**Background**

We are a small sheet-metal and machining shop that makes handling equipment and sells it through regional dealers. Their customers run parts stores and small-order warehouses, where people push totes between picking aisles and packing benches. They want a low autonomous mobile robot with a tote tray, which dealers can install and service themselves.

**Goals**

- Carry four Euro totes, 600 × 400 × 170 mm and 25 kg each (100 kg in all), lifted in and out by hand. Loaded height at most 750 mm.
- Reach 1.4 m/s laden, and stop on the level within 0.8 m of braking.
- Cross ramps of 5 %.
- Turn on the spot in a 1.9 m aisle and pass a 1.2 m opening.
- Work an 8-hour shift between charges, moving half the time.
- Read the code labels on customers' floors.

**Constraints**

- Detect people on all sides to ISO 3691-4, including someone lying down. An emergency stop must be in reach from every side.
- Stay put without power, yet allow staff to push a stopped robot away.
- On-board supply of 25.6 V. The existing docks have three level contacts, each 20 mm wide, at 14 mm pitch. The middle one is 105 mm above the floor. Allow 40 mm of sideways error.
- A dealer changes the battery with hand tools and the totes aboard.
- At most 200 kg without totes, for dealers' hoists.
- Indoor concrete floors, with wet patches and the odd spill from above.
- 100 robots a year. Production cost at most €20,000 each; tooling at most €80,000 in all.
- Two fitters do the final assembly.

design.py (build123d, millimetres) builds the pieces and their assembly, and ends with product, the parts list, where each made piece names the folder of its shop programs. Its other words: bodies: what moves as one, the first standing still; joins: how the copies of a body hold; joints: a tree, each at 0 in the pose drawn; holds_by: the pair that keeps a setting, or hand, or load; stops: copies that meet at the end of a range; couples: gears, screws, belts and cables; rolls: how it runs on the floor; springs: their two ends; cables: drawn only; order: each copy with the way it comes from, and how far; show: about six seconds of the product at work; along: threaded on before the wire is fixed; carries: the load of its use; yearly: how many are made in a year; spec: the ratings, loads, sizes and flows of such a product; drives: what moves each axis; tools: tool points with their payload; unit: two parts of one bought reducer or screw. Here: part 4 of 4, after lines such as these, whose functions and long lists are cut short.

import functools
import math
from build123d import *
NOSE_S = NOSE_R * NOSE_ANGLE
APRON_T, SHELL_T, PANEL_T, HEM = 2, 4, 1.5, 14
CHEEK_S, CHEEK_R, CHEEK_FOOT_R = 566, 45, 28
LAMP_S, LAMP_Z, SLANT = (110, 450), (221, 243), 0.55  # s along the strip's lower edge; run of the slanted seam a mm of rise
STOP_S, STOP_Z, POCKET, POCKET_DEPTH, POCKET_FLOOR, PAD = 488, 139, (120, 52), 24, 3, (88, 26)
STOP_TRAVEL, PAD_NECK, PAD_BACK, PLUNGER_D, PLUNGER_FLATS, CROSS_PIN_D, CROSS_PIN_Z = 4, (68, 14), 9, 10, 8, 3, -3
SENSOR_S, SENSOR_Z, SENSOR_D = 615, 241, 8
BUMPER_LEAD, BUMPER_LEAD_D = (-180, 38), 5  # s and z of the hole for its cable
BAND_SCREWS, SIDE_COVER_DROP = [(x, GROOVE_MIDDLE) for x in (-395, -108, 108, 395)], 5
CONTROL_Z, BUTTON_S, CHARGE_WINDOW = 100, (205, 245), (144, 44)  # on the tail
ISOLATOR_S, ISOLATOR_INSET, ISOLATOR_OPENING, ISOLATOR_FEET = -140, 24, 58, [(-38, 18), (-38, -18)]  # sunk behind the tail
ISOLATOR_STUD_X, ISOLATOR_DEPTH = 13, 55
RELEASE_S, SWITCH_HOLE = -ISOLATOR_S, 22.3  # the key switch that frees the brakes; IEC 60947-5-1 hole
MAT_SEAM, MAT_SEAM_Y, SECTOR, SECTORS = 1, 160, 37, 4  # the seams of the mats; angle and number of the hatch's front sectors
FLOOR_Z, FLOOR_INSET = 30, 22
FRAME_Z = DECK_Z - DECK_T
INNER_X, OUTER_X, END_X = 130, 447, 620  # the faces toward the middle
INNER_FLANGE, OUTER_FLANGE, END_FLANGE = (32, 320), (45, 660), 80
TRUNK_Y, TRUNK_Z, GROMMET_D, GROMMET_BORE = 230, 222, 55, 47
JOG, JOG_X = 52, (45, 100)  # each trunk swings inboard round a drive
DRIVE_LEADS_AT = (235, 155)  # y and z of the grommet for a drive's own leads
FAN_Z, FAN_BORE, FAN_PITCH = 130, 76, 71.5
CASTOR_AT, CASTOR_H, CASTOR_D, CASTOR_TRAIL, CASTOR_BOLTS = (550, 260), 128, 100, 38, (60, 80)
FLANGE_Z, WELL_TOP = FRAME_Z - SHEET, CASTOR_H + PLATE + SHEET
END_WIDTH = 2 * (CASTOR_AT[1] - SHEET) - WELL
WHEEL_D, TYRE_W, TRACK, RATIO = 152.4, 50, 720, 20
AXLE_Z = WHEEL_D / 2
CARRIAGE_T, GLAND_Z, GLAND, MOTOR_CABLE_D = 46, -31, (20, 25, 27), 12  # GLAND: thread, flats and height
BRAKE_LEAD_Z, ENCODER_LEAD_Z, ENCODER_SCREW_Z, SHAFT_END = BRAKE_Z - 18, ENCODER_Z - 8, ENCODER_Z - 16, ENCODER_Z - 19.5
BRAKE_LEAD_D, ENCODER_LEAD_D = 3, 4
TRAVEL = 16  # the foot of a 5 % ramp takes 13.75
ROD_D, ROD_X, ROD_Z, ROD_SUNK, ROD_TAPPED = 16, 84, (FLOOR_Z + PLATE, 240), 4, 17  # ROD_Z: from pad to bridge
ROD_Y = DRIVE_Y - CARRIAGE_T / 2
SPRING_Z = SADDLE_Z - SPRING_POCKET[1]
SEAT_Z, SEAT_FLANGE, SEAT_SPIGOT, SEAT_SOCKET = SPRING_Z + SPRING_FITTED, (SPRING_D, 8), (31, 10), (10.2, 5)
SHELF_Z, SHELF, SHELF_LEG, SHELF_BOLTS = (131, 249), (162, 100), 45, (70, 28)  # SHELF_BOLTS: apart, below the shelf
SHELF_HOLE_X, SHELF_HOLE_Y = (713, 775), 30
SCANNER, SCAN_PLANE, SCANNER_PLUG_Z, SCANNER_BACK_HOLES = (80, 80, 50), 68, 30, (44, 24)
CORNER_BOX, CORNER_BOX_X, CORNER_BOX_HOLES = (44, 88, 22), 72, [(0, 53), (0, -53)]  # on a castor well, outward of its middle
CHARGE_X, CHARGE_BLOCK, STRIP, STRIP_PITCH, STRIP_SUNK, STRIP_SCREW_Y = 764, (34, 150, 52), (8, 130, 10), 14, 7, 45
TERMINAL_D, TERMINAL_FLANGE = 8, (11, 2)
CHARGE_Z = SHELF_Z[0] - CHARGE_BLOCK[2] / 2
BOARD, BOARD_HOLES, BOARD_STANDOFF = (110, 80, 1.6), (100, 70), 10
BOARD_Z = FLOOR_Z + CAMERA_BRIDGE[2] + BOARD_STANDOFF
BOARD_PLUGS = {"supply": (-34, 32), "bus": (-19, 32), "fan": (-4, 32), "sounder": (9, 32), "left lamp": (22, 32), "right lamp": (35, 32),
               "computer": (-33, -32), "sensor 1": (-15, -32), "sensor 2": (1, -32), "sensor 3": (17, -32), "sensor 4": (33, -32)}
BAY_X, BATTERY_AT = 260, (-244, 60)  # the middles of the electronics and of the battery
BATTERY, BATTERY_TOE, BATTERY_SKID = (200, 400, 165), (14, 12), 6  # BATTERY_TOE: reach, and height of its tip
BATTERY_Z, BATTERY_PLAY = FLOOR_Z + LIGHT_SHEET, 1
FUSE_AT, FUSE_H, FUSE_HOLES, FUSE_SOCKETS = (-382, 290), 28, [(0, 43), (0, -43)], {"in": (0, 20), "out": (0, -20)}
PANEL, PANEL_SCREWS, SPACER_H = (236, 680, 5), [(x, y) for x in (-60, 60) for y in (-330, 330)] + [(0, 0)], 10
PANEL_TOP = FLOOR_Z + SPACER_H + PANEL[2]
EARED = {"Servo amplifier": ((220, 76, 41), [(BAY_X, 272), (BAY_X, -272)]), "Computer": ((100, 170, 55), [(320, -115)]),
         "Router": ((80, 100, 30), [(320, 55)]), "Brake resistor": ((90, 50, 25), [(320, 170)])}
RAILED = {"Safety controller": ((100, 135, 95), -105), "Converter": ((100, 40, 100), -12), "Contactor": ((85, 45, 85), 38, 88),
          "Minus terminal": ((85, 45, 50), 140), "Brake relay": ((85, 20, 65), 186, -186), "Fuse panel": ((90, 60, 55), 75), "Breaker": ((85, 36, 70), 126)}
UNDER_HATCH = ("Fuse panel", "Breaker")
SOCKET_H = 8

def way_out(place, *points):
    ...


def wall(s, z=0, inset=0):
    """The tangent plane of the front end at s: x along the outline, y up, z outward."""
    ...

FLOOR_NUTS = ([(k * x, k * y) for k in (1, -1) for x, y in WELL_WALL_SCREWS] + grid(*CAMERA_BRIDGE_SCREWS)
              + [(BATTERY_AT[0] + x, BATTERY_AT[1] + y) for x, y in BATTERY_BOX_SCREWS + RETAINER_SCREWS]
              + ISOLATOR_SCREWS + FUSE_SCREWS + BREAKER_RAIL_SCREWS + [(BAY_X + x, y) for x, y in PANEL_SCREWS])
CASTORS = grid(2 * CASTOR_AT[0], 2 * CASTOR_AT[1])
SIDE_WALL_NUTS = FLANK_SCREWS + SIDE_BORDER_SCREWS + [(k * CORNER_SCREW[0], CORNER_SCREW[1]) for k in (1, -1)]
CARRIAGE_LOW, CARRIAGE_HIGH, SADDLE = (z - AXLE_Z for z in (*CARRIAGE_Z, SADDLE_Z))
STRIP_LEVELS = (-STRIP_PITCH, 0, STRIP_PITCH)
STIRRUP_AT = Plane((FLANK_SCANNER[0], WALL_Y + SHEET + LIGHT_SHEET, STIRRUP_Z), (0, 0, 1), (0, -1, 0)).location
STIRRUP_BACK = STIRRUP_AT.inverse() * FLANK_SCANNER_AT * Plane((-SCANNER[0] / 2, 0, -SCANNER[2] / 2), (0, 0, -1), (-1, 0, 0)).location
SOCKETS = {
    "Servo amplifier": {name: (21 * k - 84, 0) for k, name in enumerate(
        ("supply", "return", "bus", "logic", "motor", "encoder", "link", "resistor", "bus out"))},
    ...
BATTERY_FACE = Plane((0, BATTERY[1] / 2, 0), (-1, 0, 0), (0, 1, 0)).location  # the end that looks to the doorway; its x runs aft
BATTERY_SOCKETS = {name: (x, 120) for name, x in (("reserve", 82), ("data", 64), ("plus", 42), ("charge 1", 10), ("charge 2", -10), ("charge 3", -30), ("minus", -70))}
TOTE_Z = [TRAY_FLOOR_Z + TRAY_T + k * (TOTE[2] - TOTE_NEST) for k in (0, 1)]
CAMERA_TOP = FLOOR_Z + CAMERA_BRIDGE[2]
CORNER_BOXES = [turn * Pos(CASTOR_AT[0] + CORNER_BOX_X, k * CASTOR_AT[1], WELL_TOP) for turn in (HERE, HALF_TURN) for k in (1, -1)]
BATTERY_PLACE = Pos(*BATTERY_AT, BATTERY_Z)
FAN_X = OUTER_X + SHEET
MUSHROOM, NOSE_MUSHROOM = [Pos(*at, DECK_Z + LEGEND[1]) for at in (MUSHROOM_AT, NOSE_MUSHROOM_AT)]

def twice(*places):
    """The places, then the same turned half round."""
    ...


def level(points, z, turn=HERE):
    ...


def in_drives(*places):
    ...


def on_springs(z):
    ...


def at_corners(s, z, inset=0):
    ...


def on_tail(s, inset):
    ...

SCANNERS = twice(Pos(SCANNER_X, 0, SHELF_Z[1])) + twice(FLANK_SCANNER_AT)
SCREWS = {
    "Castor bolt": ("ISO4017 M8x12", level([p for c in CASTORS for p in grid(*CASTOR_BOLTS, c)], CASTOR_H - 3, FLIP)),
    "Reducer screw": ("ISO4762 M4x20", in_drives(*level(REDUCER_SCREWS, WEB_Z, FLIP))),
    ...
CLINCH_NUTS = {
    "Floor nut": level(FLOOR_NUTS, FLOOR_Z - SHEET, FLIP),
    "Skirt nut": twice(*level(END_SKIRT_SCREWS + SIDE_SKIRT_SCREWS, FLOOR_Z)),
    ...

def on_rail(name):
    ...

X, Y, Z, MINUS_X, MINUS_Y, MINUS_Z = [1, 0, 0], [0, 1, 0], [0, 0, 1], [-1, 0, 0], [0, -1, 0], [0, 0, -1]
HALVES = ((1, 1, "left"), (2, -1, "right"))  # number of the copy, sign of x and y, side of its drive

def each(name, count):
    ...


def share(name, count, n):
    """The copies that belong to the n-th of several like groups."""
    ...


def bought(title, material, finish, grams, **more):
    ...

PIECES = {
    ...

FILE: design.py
    "Tote lid": bought("drop-in lid for a Euro container 600 x 400", "PP", "#232325 plastic", 560, prop=True),
}

FASCIA = {1: "Nose fascia-1", 2: "Tail fascia-1"}
BORDERS = {1: "Nose border-1", 2: "Tail border-1"}
WELLS = {1: (1, 4), 2: (3, 2)}  # the castors at the nose and at the tail
CORNER_SHELLS = ["Left corner shell-1", "Right corner shell-1", "Left corner shell-2", "Right corner shell-2"]
RAILED_COPIES = [copy for name, row in RAILED.items() if name not in UNDER_HATCH for copy in each(name, len(row) - 1)]
HATCH_COPIES = [f"{name}-1" for name in UNDER_HATCH]
DECK_MATS, HATCH_MATS = ["Deck mat-1", *each("Nose mat", 2), *each("Corner mat", 2)], ["Hatch mat-1", *each("Hatch sector", SECTORS)]
LENSES = ["Left lens-1", "Right lens-1", "Left lens-2", "Right lens-2"]


def join(how, host, *guests):
    return [[guest, host, how] for guest in guests]


def frame_joins(n):
    """MIG stitch welds, made in a jig that pins the nuts of deck and covers to their places."""
    side, inner, outer, end = (f"{name}-{n}" for name in ("Side wall", "Inner cross member", "Outer cross member", "End wall"))
    wells = [f"Castor well-{k}" for k in WELLS[n]]
    return [*join("weld", "Floor plate-1", side, inner, outer, end, *wells, *share("Rod pad", 2, n)),
            *join("weld", inner, *each("Side wall", 2)),
            *join("weld", outer, *each("Side wall", 2), *wells, *share("Lifting pad", 2, n), *share("Gusset", 2, n), *share("Well rib", 2, n)),
            *[[rib, well, "weld"] for rib, well in zip(share("Well rib", 2, n) + share("Gusset", 2, n), 2 * wells)],
            *[[gusset, pad, "weld"] for gusset, pad in zip(share("Gusset", 2, n), share("Lifting pad", 2, n))],
            *join("weld", side, *share("Post pad", 2, n), *share("Post rib", 2, n)),
            *[row for k in (2 * n - 1, 2 * n) for row in join("weld", f"Post rib-{k}", f"Post pad-{k}", "Floor plate-1")],
            *join("weld", end, *wells),
            *[[f"Castor pad-{k}", f"Castor well-{k}", "weld"] for k in WELLS[n]],
            *join("press", side, *share("Side wall nut", len(SIDE_WALL_NUTS), n), *share("Stirrup nut", 4, n), *share("Band nut", 4, n)),
            *[row for k in WELLS[n] for row in join("press", f"Castor well-{k}", *share("Well nut", 2, k))],
            *join("press", outer, *share("Outer nut", 2, n), *share("Fan nut", 4, n)),
            *join("press", end, *share("End wall nut", 2, n), *share("Bracket nut", 4, n)),
            *join("snap", inner, *share("Grommet", 4, n)[:2]),
            *join("snap", outer, *share("Grommet", 4, n)[2:])]


def drive_joins(n):
    housing, shaft, carriage = f"Drive housing-{n}", f"Rotor shaft-{n}", f"Carriage-{n}"
    return [*join("glue", housing, f"Motor stator-{n}"),
            *join("glue", shaft, f"Motor rotor-{n}"),
            *join("press", shaft, *share("Rotor bearing inner ring", 2, n), *share("Key", 2, n)),
            *join("glue", f"Wheel hub-{n}", *share("Wheel bearing outer ring", 2, n)),  # retaining compound
            *join("press", f"Wheel hub-{n}", f"Hub seal-{n}", f"Tyre-{n}"),  # the tyre also gets retaining compound, for a bore at its upper limit
            *join("glue", carriage, *share("Bump ring", 2, n)),
            *[row for k in (2 * n - 1, 2 * n) for row in ([f"Rod collar-{k}", f"Rod-{k}", "press"], [f"Droop ring-{k}", f"Rod collar-{k}", "glue"])]]


def cover_joins(n):
    """The skins stand on ledges of the profiles and are bonded to their tongues with elastic adhesive."""
    # The bond lines, about 0.5 thick, are drawn closed
    skins = [FASCIA[n], *CORNER_SHELLS[2 * n - 2:2 * n]]
    return [*join("glue", f"End skirt-{n}", *skins, f"Bumper carrier-{n}"),
            *join("glue", f"End rim-{n}", *skins, BORDERS[n]),
            *join("glue", f"Apron-{n}", *skins),
            *join("glue", f"Bumper carrier-{n}", f"Bumper-{n}"),
            *join("glue", FASCIA[n], f"Slot liner-{n}", *share("Lamp channel", 2, n)),
            *[row for k in (2 * n - 1, 2 * n) for row in (*join("glue", CORNER_SHELLS[k - 1], f"Bezel-{k}", f"Groove back-{k}"),
                                                         *join("glue", f"Stop pad-{k}", *share("Guide pin", 2, k)),
                                                         *join("press", f"Stop pad-{k}", f"Cross pin-{k}"))],
            *join("glue", f"Side rim-{n}", f"Side border-{n}"),
            *join("glue", f"Side panel-{n}", f"Side band-{n}", f"Side skirt-{n}")]


def put(what, way=None, travel=80):
    return {"put": [what] if isinstance(what, str) else what, **({"from": list(way), "travel": travel} if way else {})}


def group(name, *steps):
    return {"group": name, "steps": list(steps)}


def screw_in(name, way, n=1, groups=1):
    """All screws of a name, or the n-th of several equal groups."""
    title, places = SCREWS[name]
    return put(share(name, len(places) // groups, n), way, int(title.split("x")[1]) + 5)


def frame_steps():
    steps = [put("Floor plate-1"), put(each("Floor nut", len(FLOOR_NUTS)), MINUS_Z, 10),
             put(each("Skirt nut", len(CLINCH_NUTS["Skirt nut"])), Z, 10), put(each("Rod pad", 4), Z)]
    for n, sign, _ in HALVES:
        steps += [group(f"inner member {n}", put(f"Inner cross member-{n}"), *[put(each("Inner nut", 2), MINUS_Z, 10)] * (n == 2)),
                  put(f"@inner member {n}", Z, 300),
                  group(f"outer member {n}", put(f"Outer cross member-{n}"), put(share("Outer nut", 2, n), MINUS_Z, 10),
                        put(share("Fan nut", 4, n), [-sign, 0, 0], 10)),
                  put(f"@outer member {n}", Z, 300)]
        for k in WELLS[n]:
            steps += [group(f"well {k}", put(f"Castor well-{k}"), put(share("Well nut", 2, k), MINUS_Z, 10), put(f"Castor pad-{k}", MINUS_Z, 120)),
                      put(f"@well {k}", Z, 300)]
        steps += [put(share("Well rib", 2, n), Z, 160), put(share("Gusset", 2, n), Z, 160), put(share("Lifting pad", 2, n), Z),
                  group(f"end wall {n}", put(f"End wall-{n}"), put(share("End wall nut", 2, n), MINUS_Z, 10), put(share("Bracket nut", 4, n), [-sign, 0, 0], 10)),
                  put(f"@end wall {n}", Z, 300)]
    for n, sign, _ in HALVES:
        steps += [group(f"side wall {n}", put(f"Side wall-{n}"), put(share("Side wall nut", len(SIDE_WALL_NUTS), n), MINUS_Z, 10),
                        put(share("Stirrup nut", 4, n) + share("Band nut", 4, n), [0, -sign, 0], 10), put(share("Post pad", 2, n), [0, -sign, 0]),
                        put(share("Post rib", 2, n), [0, -sign, 0])),
                  put(f"@side wall {n}", Z, 300)]
    steps += [group("hatch ledge", put("Hatch ledge-1"), put(each("Hatch nut", 2), MINUS_Z, 10)), put("@hatch ledge", Z)]
    steps += [put(share("Grommet", 4, n), [sign, 0, 0], 20) for n, sign, _ in HALVES] + [put(each("Drive grommet", 2), X, 20)]
    steps += [put([f"Castor {part}-{k}" for part in ("plate", "fork", "wheel")], MINUS_Z, 140) for k in (1, 2, 3, 4)]
    return steps + [screw_in("Castor bolt", MINUS_Z), put(each("Mudguard", 4), Z, 260),
                    *[{"put": [f"Baffle-{n}"], "path": [[-8, 0, 0], [0, -110 * sign, 0], [-80, 0, 0], [0, 0, 260]]} for n, sign, _ in HALVES]]


def drive_steps(n, sign, side):
    outboard, inboard = [0, sign, 0], [0, -sign, 0]
    rings = lambda name, k: [f"{name} bearing inner ring-{2 * n - 2 + k}", f"{name} bearing outer ring-{2 * n - 2 + k}"]
    pair, bushes, clips = lambda name: share(name, 2, n), share("Ball bush", 4, n), share("Bush circlip", 4, n)
    return [group(f"{side} drive",
                  put(f"Drive housing-{n}"),
                  put([f"Reducer {part}-{n}" for part in ("ring", "sun", "carrier")], outboard), screw_in("Reducer screw", inboard, n, 2),
                  put(f"Wave washer-{n}", inboard), put(f"Motor stator-{n}", inboard), put(f"Carriage-{n}", inboard), put(f"Gland-{n}", Z, 20),
                  group(f"{side} rotor", put(f"Rotor shaft-{n}"), put(f"Motor rotor-{n}", inboard, 110),
                        put(rings("Rotor", 1), outboard), put(rings("Rotor", 2), inboard), put(pair("Key"), Z, 30)),
                  put(f"@{side} rotor", inboard),
                  put(f"End shield-{n}", inboard), screw_in("Drive screw", inboard, n, 2),
                  put([f"Brake body-{n}", f"Brake disc-{n}"], inboard), put([f"Encoder body-{n}", f"Encoder hub-{n}"], inboard),
                  screw_in("Brake screw", inboard, n, 2), screw_in("Encoder set screw", Z, n, 2),
                  put(f"Lead grommet-{n}", Z, 20), put(f"Brake cover-{n}", inboard), screw_in("Cover screw", inboard, n, 2),
                  group(f"{side} wheel", put(f"Wheel hub-{n}"), put(f"Tyre-{n}", outboard),
                        put(rings("Wheel", 1), inboard), put(f"Bearing spacer-{n}", outboard), put(rings("Wheel", 2), outboard), put(f"Hub seal-{n}", inboard)),
                  put(f"@{side} wheel", outboard), put(f"Hub circlip-{n}", outboard), put(f"Hub cap-{n}", outboard), screw_in("Cap screw", outboard, n, 2),
                  put(bushes[:2], MINUS_Z, 140), put(clips[:2], MINUS_Z), put(bushes[2:], Z), put(clips[2:], Z), put(pair("Bump ring"), Z),
                  *[step for k in (2 * n - 1, 2 * n) for step in (
                      group(f"rod {k}", put(f"Rod-{k}"), put(f"Rod collar-{k}", MINUS_Z, 20), put(f"Droop ring-{k}", Z, 220)), put(f"@rod {k}", MINUS_Z, 220))],
                  put(pair("Spring"), Z, 130), put(pair("Spring seat"), Z), put(f"Bridge-{n}", Z), screw_in("Upper rod screw", Z, n, 2),
                  put(pair("Ledge"), MINUS_Z, 20), screw_in("Bridge screw", Z, n, 2)),  # finger-tight, until the ledge bolts are tight
            put(f"@{side} drive", Z, 290), screw_in("Lower rod screw", MINUS_Z, n, 2),
            screw_in("Ledge bolt", X, n, 4), screw_in("Ledge bolt", MINUS_X, 5 - n, 4),
            screw_in("Jack screw", Z, n, 2), put(pair("Lock nut"), Z, 20)]


def electric_steps():
    backs = twice(STIRRUP_AT * STIRRUP_BACK)
    return [put(each("Well wall", 2), Z, 260), screw_in("Well wall screw", Z),
            *[{"put": what, "path": [[run, 0, 0], [0, 0, 200]]} for what, run in (
                (["Fan-1"], 45), (["Fan guard-1"], 45), (each("Fan screw", 4), 60), (["Sounder-1"], -45), (each("Sounder screw", 4), -60))],
            put(each("Antenna", 2), Z, 160), put(each("Corner box", 4), Z, 160), screw_in("Corner box screw", Z),
            put("Breaker rail-1", Z, 260), screw_in("Breaker rail screw", Z), put(HATCH_COPIES, Z, 260),
            *[step for n, sign, side in HALVES for step in (
                group(f"{side} scanner", put(f"Scanner stirrup-{n}"), put(f"Scanner-{n + 2}", outward(backs[n - 1], -1)),
                      screw_in("Flank scanner screw", outward(backs[n - 1]), n, 2)),
                put(f"@{side} scanner", [0, sign, 0]), screw_in("Stirrup screw", [0, sign, 0], n, 2))],
            group("camera bridge", put("Camera bridge-1"), put(each("Standoff", 4), MINUS_Z, 20), put("Floor camera-1", MINUS_Z, 90),
                  screw_in("Floor camera screw", Z), put("Motion board-1", Z), screw_in("Board screw", Z)),
            put("@camera bridge", Z, 260), screw_in("Camera bridge screw", Z),
            group("depth camera", put("Sensor bracket-1"), put("Depth camera-1", Z), screw_in("Depth camera screw", MINUS_Z)),
            put("@depth camera", X, 200), screw_in("Bracket screw", X, 1, 4),
            put("Sensor bracket-3", MINUS_X, 200), screw_in("Bracket screw", MINUS_X, 3, 4),
            group("charge block", put("Charge block-1"), put(each("Charge strip", 3), MINUS_X), put(each("Terminal bush", 6), X),
                  screw_in("Terminal screw", X)),
            put("@charge block", MINUS_X), screw_in("Charge block screw", Z),
            put("Sensor bracket-2", X, 200), screw_in("Bracket screw", X, 2, 4), put("Scanner-1", X, 120),
            put("Sensor bracket-4", MINUS_X, 200), screw_in("Bracket screw", MINUS_X, 4, 4), put("Scanner-2", MINUS_X, 120), screw_in("Scanner screw", Z),
            put(each("Spacer", len(PANEL_SCREWS)), Z, 260),
            group("electronics", put("Electronics plate-1"), put("DIN rail-1", Z), screw_in("DIN rail screw", Z),
                  put([copy for name, (_, places) in EARED.items() for copy in each(name, len(places))], Z), screw_in("Unit screw", Z), put(RAILED_COPIES, Z)),
            put("@electronics", Z, 260), screw_in("Plate screw", Z),
            put("Battery box-1", Y, 700), screw_in("Battery box screw", Z), retainer_group(2), put("@retainer 2", Z, 260), screw_in("Retainer screw", Z, 2, 2),
            put("Main fuse-1", Z, 260), screw_in("Fuse holder screw", Z), put(each("Isolator bracket", 2), Z, 260), screw_in("Isolator bracket screw", Z),
            put("Isolator-1", outward(ISOLATOR_AT, -1), 30), put("Isolator nut-1", outward(ISOLATOR_AT)), put("Isolator knob-1", outward(ISOLATOR_AT)),
            put("Brake release-1", outward(RELEASE_AT)), put("Isolator nut-2", outward(RELEASE_AT, -1), 65)]


def retainer_group(n):
    return group(f"retainer {n}", put(f"Retainer-{n}"), put(f"Cushion-{n}", MINUS_Z))


def outward(place, sign=1):
    return tuple(Plane(place).z_dir * sign)


def corner_group(k):
    stop, sensor = at_corners(STOP_S, STOP_Z)[k - 1], at_corners(SENSOR_S, SENSOR_Z)[k - 1]
    return group(f"corner {k}", put(CORNER_SHELLS[k - 1]), put(f"Groove back-{k}", outward(sensor, -1), 30), put(f"Bezel-{k}", outward(stop, -1), 40),
                 group(f"stop {k}", put(f"Stop pad-{k}"), put(share("Guide pin", 2, k), outward(stop, -1), 20),
                       put([f"Stop switch-{k}", f"Stop plunger-{k}"], outward(stop, -1), 20), put(f"Cross pin-{k}", Z, 25)),
                 put(f"@stop {k}", outward(stop)), put(f"Stop nut-{k}", outward(stop, -1), 40),
                 put(f"Corner sensor-{k}", outward(sensor), 40), put(f"Sensor nut-{k}", outward(sensor, -1), 40))


def cover_steps(n, sign):
    out, back, side = [sign, 0, 0], [-sign, 0, 0], [0, sign, 0]
    fittings = [step for k in (2 * n - 1, 2 * n) for step in (
        group(f"lamp {k}", put(f"Lamp channel-{k}"), put(f"LED strip-{k}", out, 30)), put(f"@lamp {k}", back, 40),
        put(LENSES[k - 1], outward(at_corners(NOSE_S, 0)[k - 1]), 30))]
    if n == 2:
        fittings += [step for k, s in enumerate(BUTTON_S, 1) for step in (
            put(f"Push button-{k}", outward(on_tail(s, 0))), put(f"Button nut-{k}", outward(on_tail(s, 0), -1)))]
    corners = [step for k in (2 * n - 1, 2 * n) for step in (corner_group(k), put(f"@corner {k}", outward(at_corners(CHEEK_S, 0)[k - 1]), 100))]
    return [group(f"end cover {n}", put(f"End skirt-{n}"), put(FASCIA[n], out), put(f"Slot liner-{n}", back),
                  *fittings, *corners, put(f"End rim-{n}", Z, 30), put(BORDERS[n], Z, 30),
                  *[put("Stop disc-2", Z), put("Emergency stop-2", Z), put("Emergency stop nut-2", MINUS_Z)] * (n == 1),
                  put(f"Apron-{n}", out, 380),
                  put(f"Bumper carrier-{n}", out, 320), put(f"Bumper-{n}", out, 320)),
            put(f"@end cover {n}", out, 380),
            group(f"side rim {n}", put(f"Side rim-{n}"), put(f"Side border-{n}", Z)), put(f"@side rim {n}", side, 140)]


def top_steps():
    return [screw_in("Skirt screw", MINUS_Z), screw_in("Border screw", Z),
            group("deck", put("Deck-1"), put("Stop disc-1", Z), put("Emergency stop-1", Z), put("Emergency stop nut-1", MINUS_Z)), put("@deck", Z, 140),
            group("hatch", put("Hatch-1"), put("Hatch tongue-1", MINUS_Z), put("Hatch hub-1", Z), put("Finger cup-1", MINUS_Z), put("Hatch seal-1", Z, 20)),
            {"put": ["@hatch"], "turn": {"at": [INNER_X - INNER_FLANGE[0], 0, FRAME_Z], "axis": MINUS_Y, "angle": 2.5}, "path": [[16, 0, 1], [0, 0, 140]]},
            screw_in("Deck screw", Z), put(DECK_MATS + HATCH_MATS, Z, 140),
            group("tray", put("Tray end-1"), put(each("Tray bearer", 2), MINUS_Z), put("Tray end-2", MINUS_X), put("Tray side-1", Y), put("Tray side-2", MINUS_Y),
                  put("Tray floor-1", Z), put(each("Post foot", 4), MINUS_Z), put(share("Post", 2, 1), Y), put(share("Post", 2, 2), MINUS_Y),
                  screw_in("Post screw", MINUS_Y, 1, 2), screw_in("Post screw", Y, 2, 2), put(each("Rail collar", 4), Z),
                  put(each("Rail", 2), X, 880), put("Cross rail-1", MINUS_X), screw_in("Cross rail screw", MINUS_X), screw_in("Rail set screw", Z)),
            put("@tray", Z, 120), put(each("Post washer", 4), Z), screw_in("Post bolt", Z),
            put(["Tote-1", "Tote-3"], Z, 120), put(["Tote-2", "Tote-4"], Z), put(each("Tote lid", 2), Z)]


def battery_steps():
    """The pack goes in last, and comes out the same way, with deck, tray and totes in place."""
    return [put("Battery-1", Y, 680), retainer_group(1), {"put": ["@retainer 1"], "path": [[0, 0, 10], [0, 250, 0]]}, screw_in("Retainer screw", Z, 1, 2),
            *[step for n, sign, _ in HALVES for step in (
                group(f"side cover {n}", put(f"Side band-{n}"), put(f"Side panel-{n}", [0, sign, 0]), put(f"Side skirt-{n}", MINUS_Z)),
                {"put": [f"@side cover {n}"], "path": [[0, 0, -SIDE_COVER_DROP], [0, 140 * sign, 0]]}, screw_in("Band screw", [0, sign, 0], n, 2))]]


def socket(unit, name, n=1):
    """The end of a lead: the points from its socket outward."""
    if unit in EARED:
        size, places = EARED[unit][0], level(EARED[unit][1], PANEL_TOP)
    elif unit in RAILED:
        size, places = RAILED[unit][0], on_rail(unit)
    else:
        size, places = CORNER_BOX, CORNER_BOXES
    return way_out(places[n - 1], (*SOCKETS[unit][name], size[2] + SOCKET_H))


def on_battery(name, run=54):
    return way_out(BATTERY_PLACE * BATTERY_FACE * Pos(*BATTERY_SOCKETS[name], SOCKET_H), (0, 0, 0), (0, 0, run))


def round_battery(name, gap):
    """A light lead goes down behind the pack and across the floor to the right, clear of the pack's way out."""
    start = on_battery(name, 25)
    x, y, z = BATTERY_AT[0] - BATTERY[0] / 2 - gap, start[-1].Y, FLOOR_Z + 2
    return [*start, Vector(x, y, start[-1].Z), Vector(x, y, z), Vector(x, JOG - TRUNK_Y, z)]


def on_fuse(name):
    """It rises to the height of the battery's sockets."""
    return [Vector(*FUSE_SOCKETS[name]) + Vector(*FUSE_AT, z) for z in (FLOOR_Z + FUSE_H + SOCKET_H, BATTERY_Z + BATTERY_SOCKETS["plus"][1])]


def on_board(name):
    return [Vector(*BOARD_PLUGS[name], BOARD_Z + BOARD[2])]


def behind(place, depth, more, x=0):
    return way_out(place, (x, 0, -depth), (x, 0, -depth - more))


def cable(d, colour, points):
    """Straight runs with bends of 3.5 diameters."""
    runs = [b - a for a, b in zip(points, points[1:])]
    through = [(points[0], runs[0])]
    for k, (corner, a, b) in enumerate(zip(points[1:], runs, runs[1:])):
        room = min(a.length * (0.9 if k == 0 else 0.48), b.length * (0.9 if k == len(runs) - 2 else 0.48))
        back = min(3.5 * d * max(0.6, math.tan(math.radians(a.get_angle(b)) / 2)), room)
        through += [(corner - a.normalized() * back, a), (corner + b.normalized() * back, b)]
    through.append((points[-1], runs[-1]))
    return {"d": d, "finish": f"{colour} rubber", "through": [["frame", tuple(p), tuple(w.normalized())] for p, w in through]}


def jumper(d, colour, start, end, z):
    """A lead that arches over the electronics plate."""
    return cable(d, colour, [*start, Vector(start[-1].X, start[-1].Y, z), Vector(end[-1].X, end[-1].Y, z), *end[::-1]])


LANES = [(7 * k - 3.5 * (count - 1), z) for z, count in ((1, 6), (-6, 5), (-13, 4)) for k in range(count)]
POWER_LANES = [(-11, 11), (11, 11), (0, 17)]
LOOP_X, LOOP_Y, LOOP_Z = 520, (178, 345), 250


def trunk(sign, heavy, light):
    """Leads that run lengthwise through the grommets of one side. The heavy ones lie on top, and share a lane where one ends before the next begins."""
    def into_lane(end, y, z, d):
        last = end[-1]
        top = Vector(last.X, last.Y, z)
        if abs(last.X) < JOG_X[1]:
            return [*end, top]
        return [*end, *[top] * (min(abs(last.Z - z), abs(last.Y - y)) > 7 * d), Vector(last.X, y, z)]

    out = []
    for (dy, dz), (d, colour, start, end) in [*zip(2 * POWER_LANES, heavy), *zip(LANES + POWER_LANES, light)]:
        y, z = sign * TRUNK_Y + dy, TRUNK_Z + dz
        start, end = sorted((start, end), key=lambda points: points[-1].X)
        knots = [Vector(x, y, z) for x in (-JOG_X[1], JOG_X[1]) if start[-1].X < x < end[-1].X]
        if len(knots) == 2:
            knots[1:1] = [Vector(x, y - sign * JOG, z) for x in (-JOG_X[0], JOG_X[0])]
        out.append(cable(d, colour, into_lane(start, y, z, d) + knots + into_lane(end, y, z, d)[::-1]))
    return out


def drive_leads(n, sign, side):
    """A drive's three tails arch, with slack for its travel, through a grommet of their own that passes their plugs."""
    out = []
    for d, colour, r, z, heading, (dy, dz), end in (
            (MOTOR_CABLE_D, "orange", 32, GLAND_Z, Vector(1, -sign).normalized(), (0, 8), socket("Servo amplifier", "motor", n)),
            (BRAKE_LEAD_D, "black", 38, BRAKE_LEAD_Z, Vector(X), (-2, -10), socket("Brake relay", "brake", n)),
            (ENCODER_LEAD_D, "green", 29, ENCODER_LEAD_Z, Vector(X), (-12, -8), socket("Servo amplifier", "encoder", n))):
        y, height = sign * (DRIVE_LEADS_AT[0] + dy), DRIVE_LEADS_AT[1] + dz
        lead = cable(d, colour, [Vector(INNER_X - 4, y, height), Vector(INNER_X + 35, y, height), Vector(end[0].X, end[0].Y, height), *end])
        root, neck = way_out(in_drives()[n - 1], (0, r, z), (0, SADDLE + GLAND[2], z))
        arch = [(root, Z), (neck, Z), (neck + (heading + Vector(Z)) * max(3.5 * d, 20), heading)]
        out.append({**lead, "through": [[f"{side} carriage", tuple(p), tuple(way)] for p, way in arch] + lead["through"]})
    return out


def cover_lead(d, colour, start, k, name):
    """From a cover to the k-th corner box, by a loop that lets the cover be drawn out 120 and unplugged."""
    last, end = start[-1], socket("Corner box", name, k)[0]
    rank = list(SOCKETS["Corner box"]).index(name)
    x, y, z = math.copysign(LOOP_X, end.X), math.copysign(LOOP_Y[abs(last.Y) > CASTOR_AT[1]], end.Y), LOOP_Z + 4 * rank
    riser = [Vector(last.X, last.Y, z)] * (z - last.Z > 40)
    corner = [Vector(last.X, y, z)] * (abs(last.Y) < END_WIDTH / 2 - 30)
    return cable(d, colour, [*start, *riser, *corner, Vector(x, y, z), Vector(x, end.Y, z), Vector(end.X, end.Y, z), end])


def cover_leads():
    lamps, bumpers = at_corners(LAMP_S[0] - 23, sum(LAMP_Z) / 2), twice(wall(*BUMPER_LEAD).location)
    return [*[lead for k in (1, 2, 3, 4) for lead in (
                cover_lead(4, "yellow", behind(at_corners(STOP_S, STOP_Z)[k - 1], POCKET_DEPTH + 34, 18), k, "stop"),
                cover_lead(3, "grey", behind(at_corners(SENSOR_S, SENSOR_Z)[k - 1], 30, 25), k, "sensor"),
                cover_lead(3, "black", behind(lamps[k - 1], 26, 70), k, "lamp"))],
            *[cover_lead(3, "yellow", way_out(place, (0, 0, -1.4), (0, 0, -50), (-30, 0, -105)), k, "input 1") for place, k in zip(bumpers, (2, 4))],
            cover_lead(4, "yellow", way_out(NOSE_MUSHROOM, (0, 0, -47), (0, 0, -77), (-35, 0, -77)), 1, "input 1"),
            *[cover_lead(3, "grey", behind(on_tail(s, APRON_T), 34, 55), 3, f"input {k}") for k, s in enumerate(BUTTON_S, 1)]]


def side_leads(n, side):
    """What each side has: two corner boxes and an antenna."""
    return [*[lead for k in ((1, 4) if n == 1 else (2, 3)) for lead in (
                (5, "yellow", socket("Corner box", "safety", k), socket(SAFETY, f"corner {k}")),
                (3, "grey", socket("Corner box", "sensor out", k), on_board(f"sensor {k}")),
                (3, "black", socket("Corner box", "lamp in", k), on_board(f"{side} lamp")))],
            (3, "black", way_out(twice(Pos(*CASTOR_AT, WELL_TOP + 7))[n - 1], (0, -15), (0, -100)), socket("Router", f"antenna {n}"))]


def scanner_lead(n):
    return way_out(SCANNERS[n - 1], (-SCANNER[0] / 2 - 12, 0, -SCANNER_PLUG_Z), (-SCANNER[0] / 2 - 42, 0, -SCANNER_PLUG_Z)), socket(SAFETY, f"scanner {n}")


ISOLATOR_AT, RELEASE_AT, SAFETY = on_tail(ISOLATOR_S, ISOLATOR_INSET), on_tail(RELEASE_S, ISOLATOR_INSET), "Safety controller"
# Each trunk is tied into one bundle. Plugs, ring lugs and ties belong to the harness and are left undrawn
CABLES = [
    *trunk(1, [
        (11, "red", on_fuse("out"), behind(ISOLATOR_AT, ISOLATOR_DEPTH, 44, ISOLATOR_STUD_X)),
        (11, "black", on_battery("minus"), socket("Minus terminal", "minus")),
        (11, "red", behind(ISOLATOR_AT, ISOLATOR_DEPTH, 60, -ISOLATOR_STUD_X), socket("Breaker", "in")),
        *[(8, "red", socket("Fuse panel", f"drive {n}"), socket("Contactor", f"in {n}", 2)) for n in (1, 2)]], [
        *[(d, colour, way_out(Pos(TERMINAL_FLANGE[1] + 4 - CHARGE_X, STRIP_SCREW_Y, CHARGE_Z + z), (0, 0), (65 - z, 0), (65 - z, 45)), on_battery(f"charge {k}"))
          for k, (z, d, colour) in enumerate(zip(STRIP_LEVELS, (6, 3, 6), ("black", "white", "red")), 1)],
        (6, "red", socket("Fuse panel", "logic"), socket("Converter", "in")),
        *side_leads(1, "left"),
        (4, "red", socket("Converter", "board"), on_board("supply")),
        (3, "violet", on_board("bus"), socket("Servo amplifier", "bus", 1)),
        (3, "black", [Vector(FAN_X + 20, 0, FAN_Z + 40)], on_board("fan")),
        (4, "yellow", way_out(MUSHROOM, (0, 0, -47), (0, 0, -160), (0, 80, -160)), socket(SAFETY, "stop"))]),
    *trunk(-1, [], [
        *[(d, colour, behind(RELEASE_AT, 45, 45 + x, x), end) for x, d, colour, end in (
            (-6, 4, "red", round_battery("reserve", 16)), (0, 4, "red", socket("Brake relay", "key", 2)), (6, 3, "yellow", socket(SAFETY, "release")))],
        (4, "black", way_out(Pos(SHELF_HOLE_X[1], -30, SHELF_Z[0] + 22), (-12.5, 0), (-95, 0), (-95, -45)), socket("Computer", "depth camera")),
        (4, "blue", way_out(Pos(0, 0, CAMERA_TOP - 20), (30, 0), (85, 0)), socket("Computer", "floor camera")),
        (3, "black", way_out(Pos(-FAN_X, 0, FAN_Z), (-34, 0), (-55, 0)), on_board("sounder")),
        *[(6, "black", *scanner_lead(n)) for n in (1, 2, 4)],
        *side_leads(2, "right"),
        (4, "blue", socket("Computer", "board"), on_board("computer")),
        (4, "violet", round_battery("data", 9), socket("Computer", "battery"))]),
    *[lead for half in HALVES for lead in drive_leads(*half)],
    *cover_leads(),
    jumper(6, "black", *scanner_lead(3), 255),
    cable(11, "red", on_battery("plus", 42) + on_fuse("in")[::-1]),
    jumper(11, "red", socket("Breaker", "out"), socket("Fuse panel", "plus"), 162),
    *[jumper(8, "red", socket("Contactor", f"out {n}", 2), socket("Contactor", f"in {n}", 1), 186) for n in (1, 2)],
    *[jumper(8, "red", socket("Contactor", f"out {n}", 1), socket("Servo amplifier", "supply", n), 196) for n in (1, 2)],
    *[jumper(8, "black", socket("Minus terminal", f"return {n}"), socket("Servo amplifier", "return", n), z) for n, z in ((1, 150), (2, 175))],
    jumper(6, "black", socket("Minus terminal", "logic"), socket("Converter", "minus"), 210),
    *[jumper(4, "red", socket("Converter", name), socket(unit, "supply"), z) for name, unit, z in (("router", "Router", 178), ("computer", "Computer", 183), ("safety", SAFETY, 178))],
    *[jumper(4, "red", socket("Converter", f"logic {n}"), socket("Servo amplifier", "logic", n), 188) for n in (1, 2)],
    *[jumper(3, "black", socket(SAFETY, f"brake {n}"), socket("Brake relay", "safety", n), 169) for n in (1, 2)],
    jumper(4, "red", socket("Brake relay", "next", 2), socket("Brake relay", "key", 1), 204),
    *[jumper(4, "blue", socket("Computer", name), socket(unit, "computer"), z) for name, unit, z in (("router", "Router", 130), ("safety", SAFETY, 187))],
    *[jumper(3, "yellow", socket(SAFETY, f"coil {n}"), socket("Contactor", "coil", n), 170 + 4 * n) for n in (1, 2)],
    *[jumper(4, "green", socket("Servo amplifier", "link", n), socket(SAFETY, f"speed {n}"), 180) for n in (1, 2)],
    *[jumper(5, "white", socket("Servo amplifier", "resistor", n), socket("Brake resistor", side), 145) for n, _, side in HALVES],
    jumper(3, "violet", socket("Servo amplifier", "bus out", 1), socket("Servo amplifier", "bus", 2), 192),
]

product = {
    "name": "Warehouse autonomous mobile robot with tote tray",

    "yearly": 100,
    "pieces": PIECES,
    "bodies": {
        "frame": ["Floor plate-1"],
        **{f"{side} carriage": [f"{name}-{n}" for name in ("Carriage", "Drive housing", "Motor stator", "Reducer ring", "End shield", "Brake body", "Encoder body",
                                                          "Brake cover", "Lead grommet", "Bearing spacer", "Wave washer", "Hub circlip", "Gland")]
           + [copy for name, count in (("Rotor bearing outer ring", 2), ("Wheel bearing inner ring", 2), ("Ball bush", 4), ("Bush circlip", 4), ("Bump ring", 2),
                                       ("Reducer screw", 4), ("Drive screw", 4), ("Brake screw", 3), ("Cover screw", 2)) for copy in share(name, count, n)]
           for n, _, side in HALVES},
        **{f"{side} wheel": [f"{name}-{n}" for name in ("Wheel hub", "Tyre", "Hub cap", "Hub seal", "Reducer carrier")]
           + share("Wheel bearing outer ring", 2, n) + share("Cap screw", 12, n) for n, _, side in HALVES},
        **{f"{side} rotor": [f"{name}-{n}" for name in ("Rotor shaft", "Motor rotor", "Reducer sun", "Brake disc", "Encoder hub", "Encoder set screw")]
           + share("Rotor bearing inner ring", 2, n) + share("Key", 2, n) for n, _, side in HALVES},
        **{f"castor fork {k}": [f"Castor fork-{k}"] for k in (1, 2, 3, 4)},
        **{f"castor wheel {k}": [f"Castor wheel-{k}"] for k in (1, 2, 3, 4)},
        **{f"stop pad {k}": [f"Stop plunger-{k}", f"Stop pad-{k}", f"Cross pin-{k}", *share("Guide pin", 2, k)] for k in (1, 2, 3, 4)},
    },
    "joins": [
        *[row for n in (1, 2) for row in frame_joins(n) + drive_joins(n) + cover_joins(n)],
        *join("press", "Floor plate-1", *each("Floor nut", len(FLOOR_NUTS)), *each("Skirt nut", len(CLINCH_NUTS["Skirt nut"]))),
        *join("press", "Camera bridge-1", *each("Standoff", 4)),
        *[[f"Cushion-{n}", f"Retainer-{n}", "glue"] for n in (1, 2)],
        *[[f"Mudguard-{k}", f"Castor well-{k}", "glue"] for k in (1, 2, 3, 4)],
        *join("snap", "DIN rail-1", *RAILED_COPIES),
        *join("snap", "Breaker rail-1", *HATCH_COPIES), ["Isolator knob-1", "Isolator-1", "snap"],
        *join("snap", "Inner cross member-1", *each("Drive grommet", 2)),
        *join("glue", "Outer cross member-1", *each("Baffle", 2)),
        *join("press", "Inner cross member-2", *each("Inner nut", 2)),
        ["Hatch ledge-1", "End wall-1", "weld"], *join("press", "Hatch ledge-1", *each("Hatch nut", 2)), ["Hatch tongue-1", "Hatch-1", "weld"],
        *[row for k, lens in enumerate(LENSES, 1) for row in join("glue", f"Lamp channel-{k}", lens, f"LED strip-{k}")],
        *join("rests", "Deck-1", *DECK_MATS), *join("rests", "Hatch-1", *HATCH_MATS), *join("glue", "Hatch-1", "Hatch hub-1", "Hatch seal-1", "Finger cup-1"),
        *[[foot, f"{name}-{n}", "weld"] for n in (1, 2) for foot, name in zip(share("Post foot", 2, n), ("Tray end", "Tray side"))],
        *[[f"Rail collar-{k}", f"Post-{k}", "glue"] for k in (1, 2, 3, 4)],
        *[row for n in (1, 2) for row in join("weld", f"Tray end-{n}", *each("Tray side", 2), *each("Tray bearer", 2))],  # TIG
        *join("weld", "Tray floor-1", *each("Tray side", 2), *each("Tray end", 2), *each("Tray bearer", 2)),
        *join("rests", "Tray floor-1", "Tote-1", "Tote-3"),
        ["Tote-2", "Tote-1", "rests"], ["Tote-4", "Tote-3", "rests"], ["Tote lid-1", "Tote-2", "rests"], ["Tote lid-2", "Tote-4", "rests"],
    ],
    "joints": [
        *[joint for _, sign, side in HALVES for joint in (
            {"name": f"{side} suspension", "type": "slide", "on": "frame", "moves": f"{side} carriage", "at": [ROD_X, sign * ROD_Y, AXLE_Z], "axis": Z,
             "range": [-TRAVEL, TRAVEL]},  # the wheel follows hollows and sills of the floor
            {"name": f"{side} wheel", "type": "hinge", "on": f"{side} carriage", "moves": f"{side} wheel", "at": [0, sign * TRACK / 2, AXLE_Z], "axis": Y},
            {"name": f"{side} rotor", "type": "hinge", "on": f"{side} carriage", "moves": f"{side} rotor", "at": [0, sign * ROD_Y, AXLE_Z], "axis": Y})],
        *[joint for k, (x, y) in enumerate(CASTORS, 1) for joint in (
            {"name": f"castor swivel {k}", "type": "hinge", "on": "frame", "moves": f"castor fork {k}", "at": [x, y, CASTOR_H], "axis": Z},
            {"name": f"castor wheel {k}", "type": "hinge", "on": f"castor fork {k}", "moves": f"castor wheel {k}", "at": [x - CASTOR_TRAIL, y, CASTOR_D / 2], "axis": Y})],
        # A pad latches in its switch when pushed, and is pulled out again by its undercut ends.
        *[{"name": f"stop {k}", "type": "slide", "on": "frame", "moves": f"stop pad {k}", "at": tuple(place.position), "axis": outward(place, -1),
           "range": [0, STOP_TRAVEL], "holds_by": [f"Stop switch-{k}", f"Stop plunger-{k}"]} for k, place in enumerate(at_corners(STOP_S, STOP_Z, POCKET_DEPTH), 1)],
    ],
    "stops": [stop for n, _, side in HALVES for stop in (
        {"joint": f"{side} suspension", "at": -TRAVEL, "between": [f"Carriage-{n}", f"Droop ring-{2 * n}"]},
        {"joint": f"{side} suspension", "at": TRAVEL, "between": [f"Bump ring-{2 * n}", f"Bridge-{n}"]})],
    "springs": [{"copy": f"Spring-{k}", "from": ["left carriage" if k < 3 else "right carriage", tuple(foot.position)], "to": ["frame", tuple(head.position)]}
                for k, (foot, head) in enumerate(zip(on_springs(SPRING_Z), on_springs(SEAT_Z)), 1)],
    "couples": [{"follows": f"{side} rotor", "drive": f"{side} wheel", "ratio": RATIO, "between": [f"Reducer sun-{n}", f"Reducer carrier-{n}"], "unit": True}
                for n, _, side in HALVES],
    # 0.95 N m x 20 x 0.9 = 17 N m; 3920 rpm / 20 = 196 rpm, which is 1.56 m/s
    # At mu 0.6 a tyre passes 30 N m, and the amplifiers' ramps keep below that: 2 m/s2 laden takes 21
    "drives": [{"joint": f"{side} wheel", "by": [f"Motor stator-{n}", f"Motor rotor-{n}"], "rated": 17, "peak": 51, "speed": 1176, "brake": True} for n, _, side in HALVES],
    "rolls": {"along": X, "wheels": [*[[f"{side} wheel", f"Tyre-{n}"] for n, _, side in HALVES], *[[f"castor wheel {k}", f"Castor wheel-{k}"] for k in (1, 2, 3, 4)]]},
    "tools": [{"on": "Tray floor-1", "at": [0, 0, TOTE_Z[0]], "payload_kg": 100}],
    "carries": [{"on": ["Tray floor-1"], "newtons": 1000}],
    # Battery rail, 25.6 V, 150 A peak, single cores of 35 mm2: battery - main fuse - isolator - breaker - fuse panel; minus to the minus terminal.
    # Two drive rails, 25.6 V, 80 A and 16 mm2 each: its fuse - a pole of contactor 2 - a pole of contactor 1 - servo amplifier (30 A, 75 A peak) - minus terminal.
    #   Each amplifier feeds its motor (22 A, 70 A peak; orange hybrid cable, 3 x 4 mm2 and five Hall cores) and half of the braking resistor (white),
    #   and reads its encoder (green). The green link carries the stop request, safe torque off and the second encoder channel.
    # Converter input, 25.6 V, 6.1 A, single cores of 6 mm2: the 10 A fuse - red lead - converter - black lead - minus terminal.
    # Logic rail, 24 V, 8 A, two cores a lead: converter - computer (1.5 A), router (0.3 A), safety controller with scanners, coils and brakes (2.5 A),
    #   motion board (1 A), and each amplifier's logic and encoder (0.3 A), which so stay alive when the contactors are open.
    # Brakes, 24 V, 0.6 A each, two cores, black: a safe output of the safety controller, which switches plus and minus - brake relay - brake.
    #   No amplifier can hold a brake open.
    # Protective stop: four scanners - safety controller - amplifiers, which brake by the motors at 2 m/s2; the contactors stay closed,
    #   and the brakes close only at standstill. If the speed monitor sees the ramp missed, contactors and brakes drop at once.
    # Emergency stop, two channels, yellow: the rear mushroom, and by the corner boxes the front one, four stop switches and two bumpers - safety controller - quick stop,
    #   then within 0.8 s it drops both contactor coils and both brakes (category 1). Start and reset buttons are grey.
    # Brake release, 25.6 V, 1.3 A, two cores a lead: the battery's fused reserve, live with the isolator off or the pack run down - key switch - both
    #   brake relays, which change the brakes over to it. The key's opening contact (yellow) holds the stop circuit open meanwhile.
    # Battery data, CAN, violet: the BMS tells the computer its charge, current, temperature, warnings and the dock's pilot, and opens the charge
    #   contactor at its word before the robot leaves the dock.
    # Motion board: switches the two lamps of each side, fan and sounder (24 V, black), feeds and reads four corner sensors (3.3 V, grey), and talks CAN to
    #   the amplifiers (violet) and the computer (blue). Both cameras take 5 V, 1 A from the computer's USB (blue).
    # Charge rail, 29.2 V, 30 A: minus, pilot and plus strips - brass bushes - charge port of the battery; its contactor keeps them dead off the dock.
    "cables": CABLES,
    "order": [*frame_steps(), *drive_steps(*HALVES[0]), *drive_steps(*HALVES[1]), *electric_steps(), *cover_steps(1, 1), *cover_steps(2, -1),
              *top_steps(), *battery_steps()],
    "show": [{"light": True, "seconds": 0.5},
             {"move": {"roll": 900}, "seconds": 2},
             {"move": {"left suspension": TRAVEL, "right suspension": TRAVEL}, "seconds": 0.5},
             {"move": {"left suspension": 0, "right suspension": 0}, "seconds": 0.5},
             {"move": {"roll": 780, **{f"castor swivel {k}": 180 for k in (1, 2, 3, 4)}}, "seconds": 0.7},
             {"move": {"roll": 0}, "seconds": 1.8},
             {"move": {"stop 2": STOP_TRAVEL}, "seconds": 0.5}],
    "spec": {"size": [1644, 1000, 400], "grams": 170000, "volts": 25.6, "run_hours": 8},
}
